## Background
Builders of assembly and test machines need a short axis to carry a gripper or camera back and forth. They buy it from us, a supplier of motion components, and add their own motor, control and guards. We need a toothed belt linear axis, sold without a motor.

Our shop saws, bends sheet, grinds, turns and mills. Regular suppliers forge, stamp, sinter, extrude, plate, mould plastics and rubber, cast by several methods, and cut gears with involute hobs.

## Goals
- Stroke: 100 mm between end stops. Strokes up to 300 mm should follow later with few new pieces.
- Payload: 50 N (about 5 kg) across the travel, axis horizontal.
- Feed force: 50 N at the slide.
- Full stroke with 5 kg in 0.3 s.
- Repeatability: ±0.15 mm.
- Moments on the slide: 2 N m about the travel, 7 N m about the other two axes.
- Bending of the guideway under a centred payload: at most 0.1 mm, also at 300 mm stroke.
- The belt can be retensioned with the axis closed.

## Constraints
- At most 310 mm long, 42 x 90 mm in section and 2 kg.
- 3,000 a year, at a works cost of 120 euros or less.
- The motor may sit on either side of either end. Its coupling housing centres in a 27 mm H7 recess, and its expanding mandrel grips an 8 mm H7 bore.
- Loads are located by pairs of 7 mm centring sleeves, 30 mm apart, on two faces of the slide.
- Accessories use our size 3 slot nuts (slot opening 3.5 mm). Our mounting clamps hook into slots 3.1 mm deep.
- Dry indoor use, IP20. The machine builder guards the moving parts.

---

## What the loads come to

The belt pulls with 50 N. I preload each strand to 50 N, so even if one strand gave up the whole feed force it would not go slack. The tight strand then carries at most 100 N, and each pulley is pulled toward the slide with 100 N at rest and at most 100 + 50 = 150 N under load.

The 7 N m moments are the hard case for the guide. The payload itself is only 50 N.

## Rods that are frame and guide at once

One option is a profile rail on an aluminium beam. It takes the moments easily, but it needs the beam, a machined seat along it and the rail. Two round rods between two end blocks guide the slide and hold the axis together. They save the beam and the rail, so I chose them, though neither way is costed yet. A longer stroke then needs only new rods and a new belt.

The 300 mm stroke sets the rod diameter. Its free span is 382 mm, and each rod takes 25 N. On simple supports, F L³/(48 E I) gives 0.073 mm for 14 mm rods. Rods of 12 mm would bend 0.136 mm and fail. At 100 mm stroke the span is 182 mm and the bending 0.008 mm.

Each rod carries two ball bushes, 14 x 21 x 28, with centres 34 mm apart. The 7 N m put 7,000 / 34 / 2 = 103 N on each bush, against a rating of 640 N. One bush per rod would leave the slide free to tilt on the play of a single bush.

## Where the belt goes

Beside the rods, the 23 mm wide pulley unit, a 3.5 mm motor recess on each side of it and a 14 mm rod would need 44 mm before any wall, which breaks the 42 mm limit. So the belt runs between the rods. The rod pitch of 49 mm leaves 28 mm between the bushes: 25.5 mm of room for the belt and its fixing, and walls of 1.0 and 1.5 mm.

The pulleys also sit between the rods' ends, not behind them. A 35 mm rod seat followed by a 28 mm motor recess would make each block at least 63 mm long and the axis 314 mm. Overlapped, the block is 45 mm long.

## One outline, set off by a millimetre

A load plate must pass over the blocks, and a mounting surface must clear the slide. Blocks and slide share one 35 x 78 mm outline, but the rods lie 1 mm off its centre both ways, and the opposite way in the slide. The slide therefore stands 2 mm proud on two faces, and the blocks on the other two.

That outline is extruded in aluminium 6063-T6, with slots for nuts and clamps formed by the die. Zinc castings would need draft along those narrow slots. They would also be heavy: a block holds about 72 cm³ of metal, so two weigh 0.4 kg in aluminium and 1.0 kg in zinc, which takes the axis past 2 kg. Two dies serve 9,000 pieces a year; only their cavities and pilot holes differ.

## Rod ends that set the length

Each rod stands on the floor of a blind seat 35 mm deep and is drawn there by an M6 screw. At 6 N m the screw pulls about 6 / (0.2 x 0.006) = 5 kN, far above the belt's load. Rods paired within 0.02 mm in length keep the blocks parallel. Side screws would be simpler, but would leave the distance to a fixture.

The rods are hardened shaft steel, ground and hard-chromed, with threads in their soft core.

## Pulley, torque and bearings

The belt has 2 mm pitch and is 10 mm wide. The mandrel needs an 8 mm bore, and 6802 bearings fit a 15 mm journal round it. With 27 teeth the groove floors would lie at 15.2 mm, almost on the journal. With 29 they lie at 16.4 mm and leave a solid step for the flanges. One turn feeds 58 mm.

The pitch radius is 9.23 mm, so 50 N needs 50 x 0.00923 = 0.46 N m. That is the most the user's motor may put in. I estimate the idle torque at 0.1 N m, or 11 N at the belt, still to be tested. The other 39 N accelerate 5.5 kg at 7.1 m/s², so 100 mm take 2 √(0.1 / 7.1) = 0.24 s. The peak is about 0.84 m/s, or 870 rpm.

The two bearings share at most 150 N, which is little against about 2 kN for each. The unit slides in from one side against a shoulder, and a snap ring without lugs holds it.

The pulleys are turned from stainless steel 303. The gear cutter has only involute hobs, so the round grooves are drilled in a full blank and opened by turning. This saves a special hob.

## Holding and tensioning the belt

A plain friction clamp could creep and spoil the repeatability. Each belt end instead meshes with six grooves of an aluminium plate, about 17 N a tooth at 100 N. The plate butts against a stop in a cast bronze clamp body.

An M3 screw draws each clamp toward a steel anchor in the slide, with 2 mm of take-up. I anchor the lower strand, because there is 3.9 mm between its back and the floor of the block's cavity. A straight driver passes there during assembly. Later, a hex key reaches the screw through the window in the slide's cover. Self-locking inserts hold the setting.

## Small pieces

Covers, pulley flanges, buffers, wipers and caps are injection moulded; 36,000 buffers a year pay for a mould. The buffers also fasten the covers. The spacers between the bushes, and the rings that close their seats, are turned from aluminium tube. Bearings, bushes, belt, screws, inserts, pins and snap rings are bought. The bare axis has no cables or hoses; switches go in the slots.

## Assembly and service

Pulley units go into the blocks, whose inner covers are fastened at once, and bushes, wipers and anchor go into the slide. The rods are screwed to one block, the slide goes on between its two loose covers, then the second block. The belt is threaded, clamped and tensioned. Then the slide's covers are fastened, and outer covers and caps close the axis. Belt and pulleys can be changed with the frame whole. New bushes need one block taken off.

## Check against the brief

- Stroke: met, 100 mm from buffer to buffer. The buffers are only 1.5 mm high, so the control must stop the slide short of them.
- Longer strokes: met; only rods and belt change.
- Payload and moments: met at the bushes: 103 N from 7 N m about each of two axes, 2,000 / 49 / 2 = 20 N from 2 N m and 50 / 4 = 13 N from the payload add up to at most 239 N, against 640 N.
- Feed force: missed at the slide. The belt gives 50 N at 0.46 N m, but friction leaves about 39 N, an estimate still to be tested. Before release, the motor's limit must rise to 0.46 + 0.1 = 0.56 N m and the preload to 50 + 11 = 61 N a strand. That would swing the tension screw by 71 x 61 / 50 = 87 MPa, past its endurance, so its thread must be rolled after hardening, for about 1.7 x 81 = 138 MPa by VDI 2230, and tested for fatigue with the belt at that load. The belt's maker must also confirm 2 x 61 = 122 N for its 10 mm width.
- Stroke time: 0.24 s calculated; to be tested with the idle torque.
- Repeatability: to be tested, also because the grooves are plain round ones.
- Bending: met, 0.073 mm at 300 mm stroke, against 0.1 mm.
- Retensioning: met, a 2 mm key passes through the cover's 7.8 mm window.
- Size: met, 278 x 37 x 80 mm of the 310 x 42 x 90 mm allowed.
- Mass: met, 1.72 kg of 2 kg.
- Volume: the extrusion dies and moulds suit 3,000 a year.
- Cost: not costed, so the 120 euros aren't shown. Before release, pieces, bought parts and assembly must be quoted and added up. Rods as frame, the shared outline and the drilled grooves serve it.
- Motor, sleeves, nuts and clamps: met; both blocks have a 27 mm H7 recess on each side of the 8 mm H7 bore, the slide has 7 mm holes 30 mm apart on two faces, the slots for nuts open 3.5 mm, and the separate slots for clamps are 3.1 mm deep.
- IP20 and dry indoor use: met for the housings, whose largest window is 7.8 mm high, too low for the 12.5 mm test ball. The open strands need the builder's guard.

Weak spots: the tension screw sits 1.8 mm behind the belt's pitch line and bends. I estimate a stress swing of 71 MPa against an endurance of 81 MPa, to be tested. The slide's wall is 1.0 mm at one bush seat; what the extrusion's tolerance leaves of it, and how far it gives under the pressed bush, must still be worked out. The axis must be sold for horizontal use only: upright, the moving 5.5 kg would weigh 5.5 x 9.81 = 54 N, more than the feed force, and would drop if the belt broke, even with a brake on the motor. The model does not yet include the tension screw's rolled thread or the limit to horizontal use.

design.py (build123d, millimetres) builds the pieces and their assembly, and ends with product, the parts list, where each made piece names the folder of its shop programs. Its other words: bodies: what moves as one, the first standing still; joins: how the copies of a body hold; joints: a tree, each at 0 in the pose drawn; flexible: thin and springy; stops: copies that meet at the end of a range; couples: gears, screws, belts and cables; order: each copy with the way it comes from, and how far; show: about six seconds of the product at work; stands: false if it is held, hung or bolted down; mounted: what a wall, door or bench holds; in_place: wound, tied or threaded where it sits; carries: the load of its use; yearly: how many are made in a year; spec: the ratings, loads, sizes and flows of such a product; tools: tool points with their payload.

FILE: design.py
"""Toothed belt linear axis on two round rods, frame size 35, 100 mm stroke, sold without a motor."""
import math

from build123d import *


# ---------------------------------------------------------------- layout (y is the travel)
STROKE = 100
SLIDE_Y = -3  # where the slide stands, from mid stroke
BLOCK_L = 45
SLIDE_L = 70
WIDTH, HEIGHT = 35, 78  # the outline that blocks and slide share
OFFSET = 1  # the rods lie this far off the section's centre both ways; in the slide the other way, so it stands 2 proud
ROD_D, CHROME = 14, 0.01  # h6 over the hard chrome
ROD_PITCH = 49
ROD_CHAMFER = (0.5, 1)  # across, along: leads into the seats and past the wipers
COVER_T = 1.5
BUFFER_D, BUFFER_H = 6, 1.5
BLOCK_Y = (STROKE + SLIDE_L + BLOCK_L) / 2 + 2 * (COVER_T + BUFFER_H)  # middle of each block, and its pulley
ROD_SEAT_DEEP = 35  # the rods' ends bear on the seats' floors, which sets the blocks' distance
ROD_L = 2 * (BLOCK_Y - BLOCK_L / 2 + ROD_SEAT_DEEP)  # paired within 0.02
MID_Z = HEIGHT / 2 + OFFSET  # midway between the rods
ROD_SPOTS = [(-OFFSET, side * ROD_PITCH / 2 - OFFSET) for side in (1, -1)]  # in the blocks
BUSH_SPOTS = [(-x, -z) for x, z in ROD_SPOTS]  # in the slide
LEAD_IN = 0.3
DRAFT = 1

# ---------------------------------------------------------------- the two extruded sections
EDGE_R = 0.4
SLOT_X, SLOT_Z = 10, 20
SLOT_MOUTH, SLOT_W, SLOT_FLOOR = 3.5, 7.4, 3
SLOT_LIP, SLOT_KNEE, SLOT_DEEP, SLOT_R = 1, 2, 4.2, 2
HOOK_DEEP, HOOK_LIP = 3.1, 1  # hooked slots for the mounting clamps
HOOK_Z = (29.1, 30.2, 33.6, 35)  # foot of the ramp, its top, tip of the lip, roof
BAND_Z, BAND_W, BAND_DEEP = 9.5, 8, 0.4
CAVITY_W, CAVITY_H, CAVITY_R = 15, 25, 1.5  # the blocks' belt way, centred between the rods
ROOM_W, ROOM_FLOOR, ROOM_TOP, ROOM_R = 18.2, -12, 13.5, 3  # the slide's room for anchor, clamps and the free strand
ROD_PILOT_D, BUSH_PILOT_D = 6, 12.5  # rod holes as extruded, in the blocks and in the slide

# ---------------------------------------------------------------- end block and drive block
ROD_SEAT_D = 14.02  # G7, fine-bored: the h6 rods slide in by hand
ROD_SCREW_D, ROD_SCREW_L, ROD_SCREW_HOLE = 6, 16, 6.6  # ISO 4762, tightened to 6 N m with thread locker
ROD_SINK_D, ROD_SINK_DEEP = 11, 6.5  # for their heads, under the outer covers
ROD_THREAD_DEEP, ROD_CORE_D, ROD_CORE_DEEP = 15, 5, 18  # in the rods' soft core
CENTRING_D = 7  # H7
CENTRING_X, CENTRING_DEEP, CENTRING_SINK = 8.5, 3.1, 0.5  # one in each block, for a 7 mm locating pin
RECESS_D, RECESS_DEEP = 27, 3.5  # H7, centres the motor's coupling housing
SNAP_D, SNAP_W = 28, 0.8  # relief at its floor, which takes the cap's barbs
BEARING_BORE, BEARING_D, BEARING_W, BEARING_SPLIT = 15, 24, 5, 17.9  # 6802, seat H7
SHOULDER_D = 22
FLOAT = 0.1  # from the bearings to the shoulder, and to the circlip's groove
CLIP_GROOVE_D, CLIP_GROOVE_W, CLIP_T = 24.8, 1.3, 1.2  # for a snap ring DIN 9928, 24 x 1.2
CLIP_B, CLIP_GAP, CLIP_SLANT, CLIP_PLAY = 1.75, 3, 20, 0.05  # it has no lugs, and touches only the bearing's outer ring

# ---------------------------------------------------------------- slide
BUSH_D, BUSH_L = 21, 28  # compact ball bush, seat J7
MOUTH_D, MOUTH_L = 16.5, 3
WIPER_FLANGE_D, WIPER_FLANGE_T = 18.2, 1
WIPER_POCKET_D = 18.5  # takes the flange, so that each bush stops on the metal round it
WIPER_SET_BACK, WIPER_FACE_D = 0.2, 15.2
WIPER_NECK_D = 16.3
WIPER_BORE, WIPER_LIP_D = 14.8, 13.75  # the lip bears on the rod
WIPER_H = WIPER_FLANGE_T + MOUTH_L - WIPER_SET_BACK
WIPER_LIP_Z = (WIPER_H - 1.5, WIPER_H - 0.9, WIPER_H - 0.6)  # its root, and both edges of its land
BUSH_Y = SLIDE_L / 2 - MOUTH_L - WIPER_FLANGE_T - BUSH_L  # inner end of each bush
SPACER_D, SPACER_L = 20.8, 2 * BUSH_Y  # the second bush is pressed home on it
END_RING_D, END_RING_L = 21.04, WIPER_H  # pressed home on that bush; it comes out with the bushes
CENTRING_PITCH = 30  # pairs of centring holes in the middle of the slide's two proud faces
SLEEVE_DEEP = 1.6  # they take half of a 7 x 3 centring sleeve ZBH-7
ANCHOR_PIN_D, ANCHOR_PIN_Y, ANCHOR_PIN_SUNK = 5, -25, 0.7
ANCHOR_PIN_L, PIN_GRIP = 10, 0.02  # pressed through one wall, as the anchor's stop; it can be driven on through
ANCHOR_SCREW_L, ANCHOR_SCREW_HOLE = 8, 3.4  # ISO 4762 M3, with thread locker
ANCHOR_SINK_D, ANCHOR_SINK_DEEP = 6, 4.8  # their heads lie below the sleeves, in the broad face's centring holes

# ---------------------------------------------------------------- belt and pulleys
PITCH, TEETH, BELT_W = 2, 29, 10
PITCH_R = PITCH * TEETH / (2 * math.pi)
BELT_BACK, BELT_LAND = 0.38, 0.254  # outside and inside the pitch line, as for 2 mm round-tooth belts
TOOTH_W, TOOTH_H = 1.2, 0.7
GROOVE_R, GROOVE_DEEP = 0.65, 0.76  # in pulleys and clamp plates
TIP_R = 0.15  # of the pulleys' teeth
PULLEY_D = 2 * (PITCH_R - BELT_LAND)
GROOVE_CIRCLE = PULLEY_D - 2 * (GROOVE_DEEP - GROOVE_R)  # through the grooves' centres
PULLEY_FACE, PULLEY_BORE = 10.6, 8  # bore H7, for the coupling's expanding mandrel
JOURNAL_D = 15.01  # k5
FLANGE_D, FLANGE_T, FLANGE_HUB_D, FLANGE_L, FLANGE_BORE = 21, 0.9, 17.5, 1.2, 15.2
FLANGE_FLARE_D, FLANGE_FLARE, FLANGE_ROOT_R = 18.6, 0.2, 0.2  # the flare leads the belt in
PULLEY_L = PULLEY_FACE + 2 * (FLANGE_L + BEARING_W)
SEAT_X = PULLEY_L / 2 + FLOAT  # shoulder and circlip groove, from the block's middle

# ---------------------------------------------------------------- belt clamps (y from the mouth, z outward from the belt's pitch line)
BELT_X, BELT_Z = 2 * OFFSET, 2 * OFFSET - PITCH_R  # the clamped strand, from the slide's centre
CLAMP_L, CLAMP_W, CLAMP_SOLE, CLAMP_NOSE = 23, 13.4, 4.75, 1.5  # the sole slides on the floor of the slide's room
HOUSING_L, HOUSING_Z, RIDGE_W, RIDGE_Z = 15.5, -4.5, 6.4, -6.5  # the ridge holds the grub screw
CHAMBER_W, CHAMBER_Z, CHAMBER_R = 10.5, -3.3, 0.5  # the plate can lift 1, clear of the belt's teeth
STOP_L, STOP_Z, MOUTH_LEAD = 2.7, -1.2, 0.5  # the belt passes the stop, the plate butts against it
PLATE_L, PLATE_W, PLATE_Z, PLATE_GROOVES = 12.6, 9.5, -2.3, 6
PLATE_Y = STOP_L + PLATE_L / 2
GRUB_L = 4  # ISO 4026 M3, tightened to 0.2 N m with thread locker
SCREW_D, SCREW_L, SCREW_Z = 3, 10, 1.8  # tension screws ISO 7380, class 10.9, on the belt's centre line and close behind its back
KEY_WAY_W = 3.2  # a groove from end to end, for the screw's shank and for the 2 mm hex driver
FORK_L, HEAD_POCKET = 3, (6.8, 2.4)  # the screw is laid in; its head pulls on the fork
TAKE_UP = 2  # from each clamp to the post, with the belt at 50 N a strand

# ---------------------------------------------------------------- belt anchor (about the slide's centre)
ANCHOR_W, ANCHOR_H = 17.462, 19.05  # bright flat bar; it lies on the room's floor and is screwed to its wall
ANCHOR_L = -2 * ANCHOR_PIN_Y - ANCHOR_PIN_D  # its near end lies on the anchor pin
ANCHOR_CHAMFER = ROOM_R + 0.2  # clears the room's corners
ANCHOR_THREAD_DEEP, ANCHOR_CORE_D, ANCHOR_CORE_DEEP = 5.4, 2.5, 6.4
RAIL_X, WAY_Z, WAY_R = BELT_X - CLAMP_W / 2 - 0.4, -2.5, 2.4  # side and roof of the clamps' ways
RIDGE_WAY_W, RIDGE_WAY_Y, RIDGE_WAY_Z = 7.938, 16.8, -0.3
POST_L = 14
INSERT_D, INSERT_L, INSERT_SUNK = 3.65, 6, 0.5  # self-locking thread inserts DIN 8140 B, in EG M3 threads: they hold the setting
CLAMP_Y = POST_L / 2 + TAKE_UP + CLAMP_L  # mouth of each clamp
BELT_GAP = 2 * (CLAMP_Y - PLATE_Y) - (PLATE_GROOVES + 2) * PITCH  # each end is cut one tooth behind its plate, short of the screw's head
LOOP_L = 4 * BLOCK_Y + PITCH * TEETH

# ---------------------------------------------------------------- covers, buffers and caps
COVER_W, COVER_EDGE, INNER_EDGE = 28.6, 0.4, 0.3
OUTER_CROWN, OUTER_CORNER = 37.8, 35.6  # half height in the middle and at the corners
SCALLOP_R, SCALLOP_IN = 3.3, 1  # leave the T-slots open
INNER_CROWN, INNER_CORNER = 19.6, 17.5
ROD_RELIEF_R = 8
WINDOW_Z, WINDOW_W, WINDOW_H, WINDOW_END_H = 9, 16.6, 7.8, 4.4
SLIT_X, SLIT_WAIST, SLIT_MOUTH = 6.5, 1.2, 3  # the belt is slipped in from the side
COVER_ASIDE = 45  # how far the slide's covers are pushed along the rods to reach the clamps
BUFFER_X, BUFFER_Z = 10, 14
BUFFER_HOLE_D, BUFFER_HOLE_DEEP, COVER_HOLE_D = 3, 8, 3.5
SHANK_D, SHANK_L, RIB_ROOT_D, RIB_D, RIB_PITCH, RIBS = 3.1, 6.5, 2.5, 3.4, 1.5, 3
CAP_D = 26.8
CAP_H, CAP_T = 3.4, 0.9
TABS, TAB_W, TAB_T = 3, 3, 0.6  # snap tabs, one opposite the notch; each gives 0.25 on an arm of 2
BARB_D, BARB_Z = 27.5, (0.4, 0.5, 0.9)  # both edges of its crest, and the end of its release ramp
FEET, FOOT_D, FOOT_CIRCLE, CAP_ROOT_R = 6, 1.2, 25, 0.25
NOTCH_W, NOTCH_DEEP = 3.5, 1.5
NOTCH_TURN = (10, -20)

LOW = (Align.CENTER, Align.CENTER, Align.MIN)


def lean(height):
    """What a moulded wall of that height leans by."""
    return height * math.tan(math.radians(DRAFT))


def buffer_spots(diagonal=1):
    """Places of two buffers in the section, on the rising (1) or the falling (-1) diagonal."""
    return [(diagonal * side * BUFFER_X, side * BUFFER_Z - OFFSET) for side in (1, -1)]


def frame_outline():
    """The outside of both extrusions."""
    with BuildSketch() as t_slot:  # opens toward +y, the face at y = 0
        half = [(SLOT_MOUTH / 2, 1), (SLOT_MOUTH / 2, -SLOT_LIP), (SLOT_W / 2, -SLOT_LIP), (SLOT_W / 2, -SLOT_KNEE), (SLOT_FLOOR / 2, -SLOT_DEEP)]
        Polygon(*[(-x, y) for x, y in half], *half[::-1], align=None)
        fillet(t_slot.vertices().group_by(Axis.Y)[0], SLOT_R)
    x, floor, lip = WIDTH / 2, WIDTH / 2 - HOOK_DEEP, WIDTH / 2 - HOOK_LIP
    foot, ramp, tip, roof = HOOK_Z
    with BuildSketch() as face:
        Rectangle(x, HEIGHT / 2, align=(Align.MIN, Align.MIN))
        with Locations((SLOT_X, HEIGHT / 2), Location((x, SLOT_Z), -90)):
            add(t_slot.sketch, mode=Mode.SUBTRACT)
        Polygon((x, foot), (x, tip), (lip, tip), (lip, roof), (floor, roof), (floor, ramp), align=None, mode=Mode.SUBTRACT)
        sharp = [v for v in face.vertices() if v.X > 0 and v.Y > 0 and all(e.geom_type == GeomType.LINE for e in face.edges() if v.distance_to(e) < 1e-6)]
        fillet(sharp, EDGE_R)
        with Locations(Location((x, BAND_Z), 90)):
            Trapezoid(BAND_W + BAND_DEEP, BAND_DEEP, 45, align=(Align.CENTER, Align.MIN), mode=Mode.SUBTRACT)
        mirror(about=Plane.YZ)
        mirror(about=Plane.XZ)
    return face.sketch


def block_section():
    with BuildSketch() as face:
        add(frame_outline())
        with Locations((0, -OFFSET)):
            RectangleRounded(CAVITY_W, CAVITY_H, CAVITY_R, mode=Mode.SUBTRACT)
        with Locations(*ROD_SPOTS):
            Circle(ROD_PILOT_D / 2, mode=Mode.SUBTRACT)
    return face.sketch


def slide_section():
    with BuildSketch() as face:
        add(frame_outline())
        with Locations((0, (ROOM_FLOOR + ROOM_TOP) / 2)):
            RectangleRounded(ROOM_W, ROOM_TOP - ROOM_FLOOR, ROOM_R, mode=Mode.SUBTRACT)
        with Locations(*BUSH_SPOTS):
            Circle(BUSH_PILOT_D / 2, mode=Mode.SUBTRACT)
    return face.sketch


def bore(d, deep, sink=LEAD_IN):
    """The room of a hole with a lead-in chamfer; its mouth is at z = 0."""
    with BuildPart() as hole:
        with BuildSketch(Plane.XZ):
            Polygon((0, 0), (0, -deep), (d / 2, -deep), (d / 2, -sink), (d / 2 + sink, 0), align=None)
        revolve(axis=Axis.Z)
    return hole.part


def on_face(point, normal):
    return Plane(point, z_dir=normal).location


def on_end(spots, end, length):
    """Places on the near (-1) or the far (1) end face of a piece of extrusion."""
    return [on_face((x, end * length / 2, z), (0, end, 0)) for x, z in spots]


def pulley_block(end):
    """The block at the near (-1) or the far (1) end: the rods go in at its inner face, their screws at its outer one."""
    with BuildPart() as block:
        extrude(Plane.XZ * block_section(), amount=BLOCK_L / 2, both=True)
        with Locations(*on_end(ROD_SPOTS, -end, BLOCK_L)):
            add(bore(ROD_SEAT_D, ROD_SEAT_DEEP), mode=Mode.SUBTRACT)
        with Locations(*on_end(ROD_SPOTS, end, BLOCK_L)):
            add(bore(ROD_SINK_D, ROD_SINK_DEEP), mode=Mode.SUBTRACT)
            Hole(ROD_SCREW_HOLE / 2, BLOCK_L - ROD_SEAT_DEEP)
        with Locations(*on_end(buffer_spots(), -end, BLOCK_L), *on_end(buffer_spots(end), end, BLOCK_L)):
            add(bore(BUFFER_HOLE_D, BUFFER_HOLE_DEEP), mode=Mode.SUBTRACT)
        with Locations((CENTRING_X, 0, HEIGHT / 2)):
            add(bore(CENTRING_D, CENTRING_DEEP, CENTRING_SINK), mode=Mode.SUBTRACT)
        face, floor, land = WIDTH / 2, WIDTH / 2 - RECESS_DEEP, SEAT_X + CLIP_GROOVE_W
        recess = [(face, RECESS_D / 2 + LEAD_IN), (face - LEAD_IN, RECESS_D / 2), (floor + SNAP_W, RECESS_D / 2), (floor + SNAP_W, SNAP_D / 2), (floor, SNAP_D / 2)]
        with BuildSketch():  # the pulley's bore: recess, circlip groove, bearing seat, shoulder, recess
            Polygon((face, 0), *recess, (floor, BEARING_D / 2 + LEAD_IN), (floor - LEAD_IN, BEARING_D / 2),
                    (land, BEARING_D / 2), (land, CLIP_GROOVE_D / 2), (SEAT_X, CLIP_GROOVE_D / 2), (SEAT_X, BEARING_D / 2),
                    (-SEAT_X, BEARING_D / 2), (-SEAT_X, SHOULDER_D / 2), (-floor, SHOULDER_D / 2), *[(-x, r) for x, r in recess[::-1]], (-face, 0), align=None)
        revolve(axis=Axis.X, mode=Mode.SUBTRACT)
    return block.part


def make_end_block():
    return pulley_block(-1)


def make_drive_block():
    return pulley_block(1)


def make_slide():
    rows = (-CENTRING_PITCH / 2, CENTRING_PITCH / 2)
    with BuildPart() as slide:
        extrude(Plane.XZ * slide_section(), amount=SLIDE_L / 2, both=True)
        with Locations(*on_end(BUSH_SPOTS, 1, SLIDE_L)):  # bush seats and wiper pockets, from the far end
            add(bore(BUSH_D, SLIDE_L - MOUTH_L - WIPER_FLANGE_T), mode=Mode.SUBTRACT)
            Hole(WIPER_POCKET_D / 2, SLIDE_L - MOUTH_L)
        with Locations(*on_end(BUSH_SPOTS, -1, SLIDE_L)):
            add(bore(MOUTH_D, MOUTH_L), mode=Mode.SUBTRACT)
        for end in (1, -1):
            with Locations(*on_end([(-x, -z) for x, z in buffer_spots()], end, SLIDE_L)):
                add(bore(BUFFER_HOLE_D, BUFFER_HOLE_DEEP), mode=Mode.SUBTRACT)
        with Locations(*[on_face((0, y, -HEIGHT / 2), (0, 0, -1)) for y in rows]):  # the load is located on the two proud faces
            add(bore(CENTRING_D, SLEEVE_DEEP), mode=Mode.SUBTRACT)
        with Locations(*[on_face((-WIDTH / 2, y, 0), (-1, 0, 0)) for y in rows]):
            add(bore(CENTRING_D, SLEEVE_DEEP), mode=Mode.SUBTRACT)
            CounterBoreHole(ANCHOR_SCREW_HOLE / 2, ANCHOR_SINK_D / 2, ANCHOR_SINK_DEEP, WIDTH / 2)
        with Locations(on_face((WIDTH / 2, ANCHOR_PIN_Y, 0), (1, 0, 0))):
            add(bore(ANCHOR_PIN_D - PIN_GRIP, WIDTH / 2), mode=Mode.SUBTRACT)
    return slide.part


def make_guide_rod():
    """As ground, before its chrome."""
    r, end = ROD_D / 2 - CHROME, ROD_L / 2
    across, along = ROD_CHAMFER
    with BuildPart() as rod:
        with BuildSketch(Plane.XZ):
            Polygon((0, -end), (r - across, -end), (r, along - end), (r, end - along), (r - across, end), (0, end), align=None)
        revolve(axis=Axis.Z)
        with Locations(*[on_face((0, 0, way * end), (0, 0, way)) for way in (1, -1)]):
            add(bore(ROD_SCREW_D, ROD_THREAD_DEEP), mode=Mode.SUBTRACT)
            Hole(ROD_CORE_D / 2, ROD_CORE_DEEP)
    return rod.part


def seat_ring(d, length):
    with BuildPart() as ring:
        Cylinder(d / 2, length, align=LOW)
        Hole(MOUTH_D / 2)
        chamfer(ring.edges().filter_by(GeomType.CIRCLE), LEAD_IN)
    return ring.part


def make_bush_spacer():
    return seat_ring(SPACER_D, SPACER_L)


def make_end_ring():
    """Closes a bush seat, and gives the far end the same pocket and mouth as the near one; z = 0 lies on the bush."""
    with BuildPart() as ring:
        add(seat_ring(END_RING_D, END_RING_L))
        Cylinder(WIPER_POCKET_D / 2, WIPER_FLANGE_T, align=LOW, mode=Mode.SUBTRACT)
    return ring.part


def make_wiper():
    flange, neck = WIPER_FLANGE_D / 2, WIPER_NECK_D / 2
    root, heel, edge = WIPER_LIP_Z
    with BuildPart() as wiper:
        with BuildSketch(Plane.XZ):
            Polygon((WIPER_BORE / 2 + lean(root), 0), (flange - lean(WIPER_FLANGE_T), 0), (flange, WIPER_FLANGE_T), (neck, WIPER_FLANGE_T),
                    (neck - lean(WIPER_H - WIPER_FLANGE_T), WIPER_H), (WIPER_FACE_D / 2, WIPER_H),
                    (WIPER_LIP_D / 2, edge), (WIPER_LIP_D / 2, heel), (WIPER_BORE / 2, root), align=None)
        revolve(axis=Axis.Z)
    return wiper.part


def make_pulley():
    with BuildPart() as pulley:
        with BuildSketch() as teeth:
            Circle(PULLEY_D / 2)
            with PolarLocations(GROOVE_CIRCLE / 2, TEETH):
                Circle(GROOVE_R, mode=Mode.SUBTRACT)
            fillet(teeth.vertices(), TIP_R)
        extrude(amount=PULLEY_FACE / 2, both=True)
        Cylinder(JOURNAL_D / 2, PULLEY_L)
        Hole(PULLEY_BORE / 2)
        ends = pulley.edges().filter_by(GeomType.CIRCLE).group_by(Axis.Z)
        chamfer(ends[0] + ends[-1], LEAD_IN)
    return pulley.part


def make_pulley_flange():
    """z = 0 lies against the teeth; the hub touches only the bearing's inner ring."""
    with BuildPart() as flange:
        with BuildSketch(Plane.XZ) as half:
            Polygon((FLANGE_BORE / 2 + lean(FLANGE_L), 0), (FLANGE_FLARE_D / 2, 0), (FLANGE_D / 2, FLANGE_FLARE), (FLANGE_D / 2, FLANGE_T),
                    (FLANGE_HUB_D / 2, FLANGE_T), (FLANGE_HUB_D / 2, FLANGE_L), (FLANGE_BORE / 2, FLANGE_L), align=None)
            fillet(half.vertices().group_by(Axis.Y)[-2].sort_by(Axis.X)[0], FLANGE_ROOT_R)
        revolve(axis=Axis.Z)
    return flange.part


def belt_point(s, h):
    """(y, z) of the point s along the pitch line and h outside it; s runs toward -y from the middle of the slide, on the lower strand."""
    s, run, wrap = (s - SLIDE_Y + BLOCK_Y) % LOOP_L, 2 * BLOCK_Y, PITCH * TEETH / 2
    way, s = (-1, s) if s < run + wrap else (1, s - run - wrap)
    turn = max(s - run, 0) / PITCH_R
    return way * (min(s, run) - BLOCK_Y + (PITCH_R + h) * math.sin(turn)), way * (PITCH_R + h) * math.cos(turn)


def make_toothed_belt():
    """Open belt, teeth inward, as it lies round both pulleys."""
    first, last, r = BELT_GAP / 2, LOOP_L - BELT_GAP / 2, PITCH_R + BELT_BACK
    teeth = [first + (k + 0.5) * PITCH for k in range(round((last - first) / PITCH))]
    lands = [first, *[s + side * TOOTH_W / 2 for s in teeth for side in (-1, 1)], last]
    roots = [belt_point(s, -BELT_LAND) for s in lands]
    edges = [Edge.make_line(a, b) for a, b in zip(roots[::2], roots[1::2])]
    edges += [Edge.make_three_point_arc(a, belt_point(s, -BELT_LAND - TOOTH_H), b) for a, s, b in zip(roots[1::2], teeth, roots[2::2])]
    with BuildPart() as belt:
        with BuildSketch(Plane.YZ):
            with BuildLine():
                add(edges)
                Polyline(roots[0], belt_point(first, BELT_BACK), (-BLOCK_Y, -r))
                ThreePointArc((-BLOCK_Y, -r), (-BLOCK_Y - r, 0), (-BLOCK_Y, r))
                Line((-BLOCK_Y, r), (BLOCK_Y, r))
                ThreePointArc((BLOCK_Y, r), (BLOCK_Y + r, 0), (BLOCK_Y, -r))
                Polyline(roots[-1], belt_point(last, BELT_BACK), (BLOCK_Y, -r))
            make_face()
        extrude(amount=BELT_W / 2, both=True)
    return belt.part


def head_pocket():
    with BuildSketch() as pocket:
        with Locations((0, CLAMP_L - FORK_L)):
            RectangleRounded(*HEAD_POCKET, CHAMBER_R, align=(Align.CENTER, Align.MAX))
    return pocket.sketch


def clamp_casting():
    """The belt's back lies on the sole, and the plate goes into the housing from behind."""
    above, below = (Align.CENTER, Align.MIN), (Align.CENTER, Align.MAX)
    with BuildPart() as body:
        with BuildSketch(Plane.XZ) as sole:
            with Locations((0, BELT_BACK)):
                Rectangle(CLAMP_W, CLAMP_SOLE - BELT_BACK, align=above)
            fillet(sole.vertices().group_by(Axis.Y)[-1], ROOM_R)
        extrude(amount=-CLAMP_L)
        with BuildSketch():  # lead-in to the anchor's ways
            with GridLocations(CLAMP_W, 2 * CLAMP_L, 2, 2):
                RegularPolygon(CLAMP_NOSE, 4)
        extrude(amount=CLAMP_SOLE, mode=Mode.SUBTRACT)
        with BuildSketch(Plane.XZ) as housing:
            with Locations((0, BELT_BACK)):
                Rectangle(CLAMP_W, BELT_BACK - HOUSING_Z, align=below)
                Rectangle(RIDGE_W, BELT_BACK - RIDGE_Z, align=below)
            fillet(housing.vertices().filter_by_position(Axis.Y, RIDGE_Z, HOUSING_Z), EDGE_R)
        extrude(amount=-HOUSING_L)
        with BuildPart(mode=Mode.SUBTRACT) as chamber:
            with Locations((0, STOP_L, CHAMBER_Z)):
                Box(CHAMBER_W, CLAMP_L, BELT_BACK - CHAMBER_Z, align=(*above, Align.MIN))
            fillet(chamber.edges().group_by(Axis.Z)[0], CHAMBER_R)
        with BuildSketch(Plane.YZ):  # the mouth, flared for the belt's end
            Polygon((0, STOP_Z - MOUTH_LEAD), (MOUTH_LEAD, STOP_Z), (STOP_L, STOP_Z), (STOP_L, BELT_BACK), (MOUTH_LEAD, BELT_BACK), (0, BELT_BACK + MOUTH_LEAD), align=None)
        extrude(amount=CHAMBER_W / 2, both=True, mode=Mode.SUBTRACT)
        with BuildSketch(Plane.XZ):
            with Locations((0, SCREW_Z)):
                Circle(KEY_WAY_W / 2)
                Rectangle(KEY_WAY_W, SCREW_Z, align=below)
        extrude(amount=-CLAMP_L, mode=Mode.SUBTRACT)
        extrude(head_pocket(), amount=CLAMP_SOLE, mode=Mode.SUBTRACT)
    return body.part


def make_clamp_body():
    with BuildPart() as body:
        add(clamp_casting())
        with Locations((0, PLATE_Y, RIDGE_Z)):
            Cylinder(SCREW_D / 2, CHAMBER_Z - RIDGE_Z, align=LOW, mode=Mode.SUBTRACT)
    return body.part


def plate_section():
    with BuildSketch() as strip:
        with Locations((0, -BELT_LAND)):
            Rectangle(PLATE_L, -BELT_LAND - PLATE_Z, align=(Align.CENTER, Align.MAX))
        with Locations((0, GROOVE_R - GROOVE_DEEP - BELT_LAND)):
            with GridLocations(PITCH, 0, PLATE_GROOVES, 1):
                Circle(GROOVE_R, mode=Mode.SUBTRACT)
    return strip.sketch


def make_clamp_plate():
    with BuildPart() as plate:
        extrude(Plane.YZ * plate_section(), amount=PLATE_W / 2, both=True)
    return plate.part


def make_belt_anchor():
    """A beam and a side rail make a way for each clamp; between the ways, the post takes their screws."""
    corner = (Align.MIN, Align.CENTER, Align.MIN)
    with BuildPart() as anchor:
        with Locations((-ROOM_W / 2, 0, ROOM_FLOOR)):
            Box(ANCHOR_W, ANCHOR_L, ANCHOR_H, align=corner)
        chamfer(anchor.edges().filter_by(Axis.Y).group_by(Axis.Z)[0], ANCHOR_CHAMFER)
        with BuildSketch(Plane.XY.offset(WAY_Z)):
            with Locations((RAIL_X, POST_L / 2)):
                RectangleRounded(ROOM_W, ANCHOR_L, WAY_R, align=(Align.MIN, Align.MIN))
            mirror(about=Plane.XZ)
        extrude(amount=ROOM_FLOOR, mode=Mode.SUBTRACT)
        with BuildSketch(Plane.XY.offset(RIDGE_WAY_Z)):
            SlotCenterPoint((BELT_X, ANCHOR_L / 2), (BELT_X, RIDGE_WAY_Y), RIDGE_WAY_W)
            mirror(about=Plane.XZ)
        extrude(amount=WAY_Z - RIDGE_WAY_Z, mode=Mode.SUBTRACT)
        for end in (1, -1):
            with Locations(*on_end([(BELT_X, BELT_Z - SCREW_Z)], end, POST_L)):
                add(bore(INSERT_D, POST_L / 2), mode=Mode.SUBTRACT)
            with Locations(on_face((-ROOM_W / 2, end * CENTRING_PITCH / 2, 0), (-1, 0, 0))):
                add(bore(SCREW_D, ANCHOR_THREAD_DEEP), mode=Mode.SUBTRACT)
                Hole(ANCHOR_CORE_D / 2, ANCHOR_CORE_DEEP)
    return anchor.part


def cover_outline(crown, corner):
    x = COVER_W / 2
    with BuildSketch() as outline:
        with BuildLine():
            for side in (1, -1):
                ThreePointArc((-x, side * corner), (0, side * crown), (x, side * corner))
                Line((side * x, -corner), (side * x, corner))
        make_face()
    return outline.sketch


def make_outer_cover():
    """z = 0 lies on the block."""
    with BuildPart() as cover:
        with BuildSketch() as face:
            add(cover_outline(OUTER_CROWN, OUTER_CORNER))
            with GridLocations(2 * SLOT_X, HEIGHT - 2 * SCALLOP_IN, 2, 2):
                Circle(SCALLOP_R, mode=Mode.SUBTRACT)
            with GridLocations(WIDTH - 2 * SCALLOP_IN, 2 * SLOT_Z, 2, 2):
                Circle(SCALLOP_R, mode=Mode.SUBTRACT)
            fillet(face.vertices(), 1.5 * COVER_EDGE)
        extrude(amount=COVER_T)
        fillet(cover.edges().group_by(Axis.Z)[-1], COVER_EDGE)
        with Locations(*buffer_spots(-1)):
            Hole(COVER_HOLE_D / 2)
    return cover.part


def make_inner_cover():
    """Alike on both faces, so that it fits either end of a block or of the slide."""
    x, edge = WINDOW_W / 2, COVER_W / 2
    with BuildSketch() as window:
        with BuildLine():
            for side in (1, -1):
                ThreePointArc((-x, side * WINDOW_END_H / 2), (0, side * WINDOW_H / 2), (x, side * WINDOW_END_H / 2))
                Line((side * x, -WINDOW_END_H / 2), (side * x, WINDOW_END_H / 2))
        make_face()
        with BuildLine():
            for side in (1, -1):
                ThreePointArc((SLIT_X, side * SLIT_MOUTH / 2), ((SLIT_X + edge) / 2, side * SLIT_WAIST / 2), (edge, side * SLIT_MOUTH / 2))
            for end in (SLIT_X, edge):
                Line((end, -SLIT_MOUTH / 2), (end, SLIT_MOUTH / 2))
        make_face()
    with BuildPart() as cover:
        with BuildSketch() as face:
            add(cover_outline(INNER_CROWN, INNER_CORNER))
            with Locations(*ROD_SPOTS):
                Circle(ROD_RELIEF_R, mode=Mode.SUBTRACT)
            with Locations((0, WINDOW_Z - OFFSET), (0, -WINDOW_Z - OFFSET)):
                add(window.sketch, mode=Mode.SUBTRACT)
            fillet(face.vertices(), COVER_EDGE)
        extrude(amount=COVER_T / 2, both=True)
        fillet(cover.edges().filter_by(Axis.Z, reverse=True), INNER_EDGE)
        with Locations(*buffer_spots()):
            Hole(COVER_HOLE_D / 2)
    return cover.part


def make_buffer():
    """End stop and cover fastener in one; z = 0 is under the head."""
    r, ribs = SHANK_D / 2, []
    for k in range(RIBS):  # barbs that lean back toward the head
        z = -SHANK_L + k * RIB_PITCH
        ribs += [(RIB_ROOT_D / 2, z), (RIB_D / 2, z + RIB_PITCH - 2 * LEAD_IN), (RIB_D / 2, z + RIB_PITCH - LEAD_IN)]
    with BuildPart() as buffer:
        with BuildSketch(Plane.XZ):
            Polygon((0, -SHANK_L), *ribs, (RIB_ROOT_D / 2, z + RIB_PITCH), (r, z + RIB_PITCH + 2 * LEAD_IN), (r, 0), (BUFFER_D / 2, 0), (BUFFER_D / 2, BUFFER_H), (0, BUFFER_H), align=None)
        revolve(axis=Axis.Z)
        fillet(buffer.edges().filter_by(GeomType.CIRCLE).sort_by(Axis.Z)[-1], LEAD_IN)
    return buffer.part


def tab_lanes(start):
    """Strips as wide as the cap's tabs, outward from that radius."""
    with BuildSketch() as lanes:
        with PolarLocations(start, TABS, start_angle=-90):
            Rectangle(CAP_D, TAB_W, align=(Align.MIN, Align.CENTER))
    return lanes.sketch


def make_pulley_cap():
    """z = 0 stands on the recess's floor; the notch points along +y."""
    r, under = CAP_D / 2, CAP_H - CAP_T
    lead, crest, release = BARB_Z
    with BuildPart() as cap:
        with BuildSketch(Plane.XZ):
            Polygon((r - TAB_T + lean(under), 0), (r, 0), (BARB_D / 2, lead), (BARB_D / 2, crest), (r, release), (r, under), (r - TAB_T, under), align=None)
        revolve(axis=Axis.Z)
        extrude(tab_lanes(r / 2), amount=under, mode=Mode.INTERSECT)
        with PolarLocations(FOOT_CIRCLE / 2, FEET):
            Cone(FOOT_D / 2 - lean(under), FOOT_D / 2, under, align=LOW)
        with Locations((0, 0, under)):
            Cone(r, r - lean(CAP_T), CAP_T, align=LOW)
        roots = cap.edges().filter_by(GeomType.CIRCLE).filter_by_position(Axis.Z, under - 0.01, under + 0.01)
        fillet([edge for edge in roots if edge.radius < r - TAB_T / 2], CAP_ROOT_R)
        with BuildSketch():
            with Locations((0, r)):
                RectangleRounded(NOTCH_W, 2 * NOTCH_DEEP, EDGE_R)
        extrude(amount=CAP_H, mode=Mode.SUBTRACT)
    return cap.part


# ---------------------------------------------------------------- bought parts
def make_ball_bush():
    with BuildPart() as bush:
        Cylinder(BUSH_D / 2, BUSH_L, align=LOW)
        chamfer(bush.edges().filter_by(GeomType.CIRCLE), 0.5)
        Hole(ROD_D / 2 + 0.02)
    return bush.part


def make_bearing_inner_ring():
    with BuildPart() as ring:
        Cylinder(BEARING_SPLIT / 2, BEARING_W, align=LOW)
        Hole(BEARING_BORE / 2)
    return ring.part


def make_bearing_outer_ring():
    with BuildPart() as ring:
        Cylinder(BEARING_D / 2, BEARING_W, align=LOW)
        chamfer(ring.edges().filter_by(GeomType.CIRCLE), 0.3)
        Hole(BEARING_SPLIT / 2 + 0.05)
    return ring.part


def make_bore_circlip():
    """Its ends are cut on the slant, so that a scriber lifts them out of the groove."""
    with BuildPart() as ring:
        with BuildSketch():
            Circle(CLIP_GROOVE_D / 2)
            Circle(CLIP_GROOVE_D / 2 - CLIP_B, mode=Mode.SUBTRACT)
            with Locations((0, -CLIP_GROOVE_D / 2)):
                Trapezoid(2 * CLIP_GAP, 4 * CLIP_B, 90 - CLIP_SLANT, mode=Mode.SUBTRACT)
        extrude(amount=CLIP_T)
    return ring.part


def make_anchor_pin():
    with BuildPart() as pin:
        Cylinder(ANCHOR_PIN_D / 2, ANCHOR_PIN_L, align=LOW)
        chamfer(pin.edges().filter_by(GeomType.CIRCLE), ANCHOR_PIN_D / 10)
    return pin.part


def cap_screw(d, length, head_d, key):
    with BuildPart() as screw:
        Cylinder(head_d / 2, d, align=LOW)
        Cylinder(d / 2, length, align=(Align.CENTER, Align.CENTER, Align.MAX))
        rims = screw.edges().filter_by(GeomType.CIRCLE).sort_by(Axis.Z)
        chamfer([rims[0], rims[-1]], d / 10)
        with BuildSketch(Plane.XY.offset(d)):
            RegularPolygon(key / 2, 6, major_radius=False)
        extrude(amount=-0.55 * d, mode=Mode.SUBTRACT)
    return screw.part


def make_rod_screw():
    return cap_screw(ROD_SCREW_D, ROD_SCREW_L, head_d=10, key=5)


def make_anchor_screw():
    return cap_screw(SCREW_D, ANCHOR_SCREW_L, head_d=5.5, key=2.5)


def make_tension_screw():
    r, head_r, head_h, rim, key = SCREW_D / 2, 5.7 / 2, 1.65, 0.25, 2
    with BuildPart() as screw:
        with BuildSketch(Plane.XZ):
            with BuildLine():
                Polyline((0.6 * key, head_h), (0, head_h), (0, -SCREW_L), (r - LEAD_IN, -SCREW_L), (r, LEAD_IN - SCREW_L), (r, 0), (head_r, 0), (head_r, rim))
                RadiusArc((0.6 * key, head_h), (head_r, rim), SCREW_D)
            make_face()
        revolve(axis=Axis.Z)
        with BuildSketch(Plane.XY.offset(head_h)):
            RegularPolygon(key / 2, 6, major_radius=False)
        extrude(amount=-1.1, mode=Mode.SUBTRACT)
    return screw.part


def make_locking_insert():
    with BuildPart() as insert:
        Cylinder(INSERT_D / 2, INSERT_L, align=LOW)
        Hole(SCREW_D / 2)
    return insert.part


def make_grub_screw():
    with BuildPart() as screw:
        Cylinder(SCREW_D / 2, GRUB_L, align=(Align.CENTER, Align.CENTER, Align.MAX))
        chamfer(screw.edges().filter_by(GeomType.CIRCLE).sort_by(Axis.Z)[0], 0.35)
        with BuildSketch():
            RegularPolygon(1.5 / 2, 6, major_radius=False)
        extrude(amount=-2, mode=Mode.SUBTRACT)
    return screw.part

# ---------------------------------------------------------------- places
ENDS = (-1, 1)  # near, far
BLOCKS = [Pos(OFFSET, end * BLOCK_Y, MID_Z + OFFSET) for end in ENDS]
SLIDE = Pos(-OFFSET, SLIDE_Y, MID_Z - OFFSET)
SLIDE_SECTION = SLIDE * Rot(0, 180, 0)
RODS_Z = [MID_Z + side * ROD_PITCH / 2 for side in (1, -1)]
CLAMPS = [SLIDE * Pos(BELT_X, 0, BELT_Z) * Rot(0, 180, turn) * Pos(0, -CLAMP_Y, 0) for turn in (0, 180)]
FACING = {-1: Rot(90, 0, 0), 1: Rot(0, 0, 180) * Rot(90, 0, 0)}  # z toward that end, y up
SIDEWAYS = {1: Rot(0, 0, 90) * Rot(90, 0, 0), -1: Rot(0, 0, -90) * Rot(90, 0, 0)}  # z toward that broad face, y up
TOOTH_BELOW = [(SLIDE_Y - end * BLOCK_Y) % PITCH for end in ENDS]  # from each pulley's lowest point to a belt tooth
PULLEYS = [block * SIDEWAYS[1] * Rot(0, 0, math.degrees(s / PITCH_R) - 90) for block, s in zip(BLOCKS, TOOTH_BELOW)]
HUBS = [block * SIDEWAYS[side] for block in BLOCKS for side in (1, -1)]
SEATS = [Pos(0, SLIDE_Y, z) * FACING[end] for z in RODS_Z for end in ENDS]
OUTER_FACES = [block * FACING[end] * Pos(0, 0, BLOCK_L / 2) for block, end in zip(BLOCKS, ENDS)]
INNER_FACES = [(BLOCKS[0], 1, BLOCK_L), (BLOCKS[1], -1, BLOCK_L), (SLIDE_SECTION, -1, SLIDE_L), (SLIDE_SECTION, 1, SLIDE_L)]
BUFFERS = [face * Pos(x, z, COVER_T) for face in OUTER_FACES for x, z in buffer_spots(-1)]
BUFFERS += [body * Pos(x, end * (length / 2 + COVER_T), z) * FACING[end] for body, end, length in INNER_FACES for x, z in buffer_spots()]

if __name__ == "__main__":
    end_block, drive_block, slide = make_end_block(), make_drive_block(), make_slide()
    guide_rod, rod_screw, anchor_screw = make_guide_rod(), make_rod_screw(), make_anchor_screw()
    ball_bush, bush_spacer, wiper, end_ring = make_ball_bush(), make_bush_spacer(), make_wiper(), make_end_ring()
    pulley, pulley_flange, bore_circlip = make_pulley(), make_pulley_flange(), make_bore_circlip()
    inner_ring, outer_ring, toothed_belt = make_bearing_inner_ring(), make_bearing_outer_ring(), make_toothed_belt()
    belt_anchor, anchor_pin, clamp_body, clamp_plate = make_belt_anchor(), make_anchor_pin(), make_clamp_body(), make_clamp_plate()
    tension_screw, locking_insert, grub_screw = make_tension_screw(), make_locking_insert(), make_grub_screw()
    outer_cover, inner_cover, buffer, pulley_cap = make_outer_cover(), make_inner_cover(), make_buffer(), make_pulley_cap()
    assembly = Compound(children=[
        BLOCKS[0] * end_block,  # End block-1
        BLOCKS[1] * drive_block,  # Drive block-1
        *[Pos(0, 0, z) * FACING[1] * guide_rod for z in RODS_Z],  # Guide rod
        *[Pos(0, end * (BLOCK_Y + BLOCK_L / 2 - ROD_SINK_DEEP), z) * FACING[end] * rod_screw for end in ENDS for z in RODS_Z],  # Rod screw
        SLIDE * slide,  # Slide-1
        *[seat * Pos(0, 0, BUSH_Y) * ball_bush for seat in SEATS],  # Ball bush
        *[seat * Pos(0, 0, -SPACER_L / 2) * bush_spacer for seat in SEATS[1::2]],  # Bush spacer
        *[seat * Pos(0, 0, BUSH_Y + BUSH_L) * wiper for seat in SEATS],  # Wiper
        *[seat * Pos(0, 0, BUSH_Y + BUSH_L) * end_ring for seat in SEATS[1::2]],  # End ring
        *[place * pulley for place in PULLEYS],  # Pulley
        *[hub * Pos(0, 0, PULLEY_FACE / 2) * pulley_flange for hub in HUBS],  # Pulley flange
        *[hub * Pos(0, 0, PULLEY_L / 2 - BEARING_W) * inner_ring for hub in HUBS],  # Bearing inner ring
        *[hub * Pos(0, 0, PULLEY_L / 2 - BEARING_W) * outer_ring for hub in HUBS],  # Bearing outer ring
        *[hub * Pos(0, 0, SEAT_X + CLIP_PLAY) * bore_circlip for hub in HUBS[::2]],  # Bore circlip
        Pos(OFFSET, 0, MID_Z + OFFSET) * toothed_belt,  # Toothed belt-1
        SLIDE * belt_anchor,  # Belt anchor-1
        SLIDE * Pos(WIDTH / 2 - ANCHOR_PIN_SUNK, ANCHOR_PIN_Y, 0) * SIDEWAYS[-1] * anchor_pin,  # Anchor pin-1
        *[SLIDE * Pos(ANCHOR_SINK_DEEP - WIDTH / 2, end * CENTRING_PITCH / 2, 0) * SIDEWAYS[-1] * anchor_screw for end in ENDS],  # Anchor screw
        *[clamp * clamp_body for clamp in CLAMPS],  # Clamp body
        *[clamp * Pos(0, PLATE_Y, 0) * clamp_plate for clamp in CLAMPS],  # Clamp plate
        *[clamp * Pos(0, PLATE_Y, PLATE_Z - GRUB_L) * Rot(180, 0, 0) * grub_screw for clamp in CLAMPS],  # Grub screw
        *[clamp * Pos(0, CLAMP_L - FORK_L, SCREW_Z) * FACING[-1] * tension_screw for clamp in CLAMPS],  # Tension screw
        *[clamp * Pos(0, CLAMP_L + TAKE_UP + INSERT_SUNK, SCREW_Z) * FACING[1] * locking_insert for clamp in CLAMPS],  # Locking insert
        *[face * outer_cover for face in OUTER_FACES],  # Outer cover
        *[body * Pos(0, end * (length + COVER_T) / 2, 0) * FACING[-1] * inner_cover for body, end, length in INNER_FACES],  # Inner cover
        *[place * buffer for place in BUFFERS],  # Buffer
        *[hub * Pos(0, 0, WIDTH / 2 - RECESS_DEEP) * Rot(0, 0, turn) * pulley_cap for hub, turn in zip(HUBS, (NOTCH_TURN[0], 0, NOTCH_TURN[1], 0))],  # Pulley cap
    ])


def copies(name, *numbers):
    return [f"{name}-{n}" for n in numbers]


def put(names, way, travel):
    return {"put": [names] if isinstance(names, str) else names, "from": way, "travel": travel}


def sidle(name, end, along, side=1):
    """In from the side, between the rods, and then along the travel into that end of the slide."""
    return {"put": [name], "path": [[0, end * along, 0], [side * 1.5 * WIDTH, 0, 0]]}


def uncovered(step, end):
    """The slide's cover at that end is pushed along the rods for this step."""
    return {**step, "aside": {f"Inner cover-{3 if end < 0 else 4}": [0, end * COVER_ASIDE, 0]}}


def made(folder, material, finish):
    return {"folder": folder, "material": material, "finish": finish}


def block_steps(n, end):
    """The pulley unit is built aside, slid in against the shoulder and held by the circlip."""
    unit = [{"put": [f"Pulley-{n}"]}]
    for k, side in ((2 * n - 1, 1), (2 * n, -1)):
        unit += [put(f"Pulley flange-{k}", [side, 0, 0], 12), put([f"Bearing inner ring-{k}", f"Bearing outer ring-{k}"], [side, 0, 0], 12)]
    return [{"group": f"pulley unit {n}", "steps": unit},
            {"group": f"block {n}", "steps": [
                {"put": [BLOCK_NAMES[n - 1]]}, put(f"@pulley unit {n}", [1, 0, 0], WIDTH), put(f"Bore circlip-{n}", [1, 0, 0], 10),
                put(f"Inner cover-{n}", [0, -end, 0], 10), put(copies("Buffer", 2 * n + 3, 2 * n + 4), [0, -end, 0], 12)]}]


def clamp_steps(n, end):
    """The grub screw is only started: with the housing downward, the plate falls open for the belt."""
    return {"group": f"clamp {n}", "steps": [
        {"put": [f"Clamp body-{n}"]}, put(f"Clamp plate-{n}", [0, -end, 0], CLAMP_L), put(f"Grub screw-{n}", UP, 8), put(f"Tension screw-{n}", UP, 10)]}


FEED = PITCH * TEETH / 360  # mm of travel for each degree of the pulleys
TRAVEL = [-STROKE / 2 - SLIDE_Y, STROKE / 2 - SLIDE_Y]
NEAR, FAR, UP = [0, -1, 0], [0, 1, 0], [0, 0, 1]
BLOCK_NAMES = ["End block-1", "Drive block-1"]
COVER_PLASTIC = "#333333 plastic"

# The axis is sold bare: the user's motor centres in one of the four recesses and grips the hollow pulley, so it has no drives, cables or boards.
# The machine's builder guards the gaps between slide and blocks, and stops the slide short of the buffers.
# The pull runs from the pulley through belt, clamp plate, clamp body, tension screw and anchor into the slide.
product = {
    "name": f"Toothed belt linear axis, size {WIDTH}, {STROKE} mm stroke",
    "yearly": 3000,
    "pieces": {
        "End block": made("end_block", "aluminium 6063-T6", "anodised aluminium"),
        "Drive block": made("drive_block", "aluminium 6063-T6", "anodised aluminium"),
        "Slide": made("slide", "aluminium 6063-T6", "anodised aluminium"),
        "Guide rod": made("guide_rod", "hardened shaft steel", "chrome"),
        "Bush spacer": made("bush_spacer", "aluminium 6061-T6", "aluminium"),
        "End ring": made("end_ring", "aluminium 6061-T6", "aluminium"),
        "Wiper": made("wiper", "TPU", "#909090 plastic"),
        "Pulley": made("pulley", "stainless steel 303", "stainless steel"),
        "Pulley flange": made("pulley_flange", "PA6", "black plastic"),
        "Belt anchor": made("belt_anchor", "free-cutting steel 11SMnPb30", "blackened steel"),
        "Clamp body": made("clamp_body", "phosphor bronze", "bronze"),
        "Clamp plate": made("clamp_plate", "aluminium 6061-T6", "aluminium"),
        "Outer cover": made("outer_cover", "PA6", COVER_PLASTIC),
        "Inner cover": made("inner_cover", "PA6", COVER_PLASTIC),
        "Buffer": made("buffer", "TPU", "black rubber"),
        "Pulley cap": made("pulley_cap", "PP", "#484848 plastic"),
        "Ball bush": {"bought": "compact linear ball bush 14 x 21 x 28, greased, 640 N", "material": "bearing steel", "finish": "ground steel", "grams": 13.3},  # steel balls and raceways in a plastic body
        "Bearing inner ring": {"bought": "BEARING 6802"},
        "Bearing outer ring": {"bought": "BEARING 6802"},
        "Bore circlip": {"bought": f"bore snap ring without lugs DIN 9928 {BEARING_D} x {CLIP_T}, groove {CLIP_GROOVE_D} x {CLIP_GROOVE_W}",
                         "material": "spring steel", "finish": "blackened spring steel", "grams": 1.1, "flexible": True},
        "Toothed belt": {"bought": f"timing belt round-tooth 2 mm, 10 wide, open, {LOOP_L - BELT_GAP:g} long", "material": "rubber CR", "finish": "black rubber", "grams": 7.7, "flexible": True},
        "Rod screw": {"bought": f"ISO4762 M{ROD_SCREW_D}x{ROD_SCREW_L}"},
        "Anchor screw": {"bought": f"ISO4762 M{SCREW_D}x{ANCHOR_SCREW_L}"},
        "Anchor pin": {"bought": f"ISO2338 {ANCHOR_PIN_D}x{ANCHOR_PIN_L}"},
        "Tension screw": {"bought": f"ISO7380 M{SCREW_D}x{SCREW_L}"},
        "Locking insert": {"bought": f"self-locking wire thread insert DIN 8140 B, M{SCREW_D} x {INSERT_L}", "material": "stainless steel", "finish": "stainless steel", "grams": 0.1,
                           "threads": [{"male": male, "d": d, "pitch": 0.5, "from": [0, 0, 0], "to": [0, 0, INSERT_L]} for male, d in ((True, INSERT_D), (False, SCREW_D))]},
        "Grub screw": {"bought": f"ISO4026 M{SCREW_D}x{GRUB_L}"},
    },
    "bodies": {
        "frame": [*BLOCK_NAMES, "Guide rod-1", "Guide rod-2", "Toothed belt-1"],
        "slide": ["Slide-1", "Belt anchor-1", "Anchor pin-1", *copies("Ball bush", 1, 2, 3, 4), *copies("Wiper", 1, 2, 3, 4), *copies("Inner cover", 3, 4), *copies("Buffer", 9, 10, 11, 12),
                  *[c for name in ("Bush spacer", "End ring", "Anchor screw", "Clamp body", "Clamp plate", "Grub screw", "Tension screw", "Locking insert") for c in copies(name, 1, 2)]],
        "idler pulley": ["Pulley-1", *copies("Pulley flange", 1, 2), *copies("Bearing inner ring", 1, 2)],
        "drive pulley": ["Pulley-2", *copies("Pulley flange", 3, 4), *copies("Bearing inner ring", 3, 4)],
    },
    "joins": [
        *[[f"Bearing inner ring-{k}", f"Pulley-{(k + 1) // 2}", "press"] for k in (1, 2, 3, 4)],
        *[[f"Pulley cap-{k}", BLOCK_NAMES[(k - 1) // 2], "snap"] for k in (1, 2, 3, 4)],
        *[[c, "Slide-1", "press"] for c in ["Anchor pin-1", *copies("Ball bush", 1, 2, 3, 4), *copies("End ring", 1, 2), *copies("Buffer", 9, 10, 11, 12)]],
        *[[c, block, "press"] for block, numbers in zip(BLOCK_NAMES, ((1, 2, 5, 6), (3, 4, 7, 8))) for c in copies("Buffer", *numbers)],
    ],
    "joints": [
        {"name": "Travel", "type": "slide", "on": "frame", "moves": "slide", "at": [0, SLIDE_Y, MID_Z], "axis": FAR, "range": TRAVEL},
        {"name": "drive pulley", "type": "hinge", "on": "frame", "moves": "drive pulley", "at": [OFFSET, BLOCK_Y, MID_Z + OFFSET], "axis": [1, 0, 0], "range": [t / FEED for t in TRAVEL]},
        {"name": "idler pulley", "type": "hinge", "on": "frame", "moves": "idler pulley", "at": [OFFSET, -BLOCK_Y, MID_Z + OFFSET], "axis": [1, 0, 0]},
    ],
    "couples": [
        {"follows": "idler pulley", "drive": "drive pulley", "between": ["Pulley-1", "Pulley-2"], "belt": "Toothed belt-1"},
        {"follows": "travel", "drive": "drive pulley", "ratio": FEED, "between": ["Clamp plate-2", "Pulley-2"], "belt": "Toothed belt-1"},  # an open belt, clamped at both ends
    ],
    "stops": [
        {"joint": "travel", "at": TRAVEL[0], "between": ["Buffer-10", "Buffer-5"]},
        {"joint": "travel", "at": TRAVEL[1], "between": ["Buffer-12", "Buffer-7"]},
    ],
    "order": [
        *block_steps(1, -1), *block_steps(2, 1), clamp_steps(1, -1), clamp_steps(2, 1),
        {"group": "anchor", "steps": [{"put": ["Belt anchor-1"]}, put("Locking insert-1", NEAR, 25), put("Locking insert-2", FAR, 25)]},
        {"group": "slide", "steps": [
            {"put": ["Slide-1"]},
            *[put(copies(name, *numbers), FAR, SLIDE_L + 5) for name, numbers in
              (("Wiper", (1, 3)), ("Ball bush", (1, 3)), ("Bush spacer", (1, 2)), ("Ball bush", (2, 4)), ("Wiper", (2, 4)), ("End ring", (1, 2)))],
            put("Anchor pin-1", [1, 0, 0], 15), put("@anchor", FAR, SLIDE_L), put(copies("Anchor screw", 1, 2), [-1, 0, 0], 15),
        ]},
        {"put": ["@block 1"]},
        put(copies("Guide rod", 1, 2), FAR, BLOCK_L), put(copies("Rod screw", 1, 2), NEAR, 25),
        *[put(name, FAR, ROD_L - ROD_SEAT_DEEP) for name in ("Inner cover-3", "@slide", "Inner cover-4")],
        put("@block 2", FAR, BLOCK_L), put(copies("Rod screw", 3, 4), FAR, 25),
        {"put": ["Toothed belt-1"], "in_place": "threaded"},
        # each end of the belt is swung out between the rods and pushed into its clamp, the grub screw is tightened, the tension screw is laid in, and the clamp takes that end in with it
        # a straight 2 mm hex driver then goes in at the block's open outer end, under the pulley, through both covers' windows and along the belt's back to the tension screw
        # on the closed axis, a hex key reaches that screw through the window in the slide's cover
        *[uncovered(sidle(f"@clamp {n}", end, 38), end) for n, end in zip((1, 2), ENDS)],
        *[sidle(f"Buffer-{n}", end, 12, side) for n, end, side in ((9, -1, -1), (10, -1, 1), (11, 1, -1), (12, 1, 1))],
        put("Outer cover-1", NEAR, 10), put("Outer cover-2", FAR, 10),
        put(copies("Buffer", 1, 2), NEAR, 12), put(copies("Buffer", 3, 4), FAR, 12),
        put(copies("Pulley cap", 1, 3), [1, 0, 0], 10), put(copies("Pulley cap", 2, 4), [-1, 0, 0], 10),
    ],
    "show": [{"move": {"drive pulley": t / FEED}, "seconds": seconds} for t, seconds in ((TRAVEL[1], 1.2), (TRAVEL[0], 1.6), (TRAVEL[1], 0.8), (TRAVEL[0], 0.8), (0, 1.2))],
    "tools": [{"on": "Slide-1", "at": [-OFFSET - WIDTH / 2, SLIDE_Y, MID_Z - OFFSET], "payload_kg": 5}],
    "carries": [{"on": ["Slide-1"], "newtons": 50}],
    "stands": False,
    "mounted": BLOCK_NAMES,
    "spec": {"size": [BLOCK_L + 2 * (BLOCK_Y + COVER_T + BUFFER_H), WIDTH + 2 * OFFSET, HEIGHT + 2 * OFFSET], "grams": 1720, "ip": 20,
             "work": [{"drive": "drive pulley", "by": "motor", "out": "travel", "travel": STROKE, "newtons": 50, "rated": 460}],  # the most that the user's motor may put in
             "loads": [{"on": "Slide-1", "newtons": 50, "way": [-1, 0, 0]}, {"joint": "drive pulley", "newton_metres": 0.46}]},
}
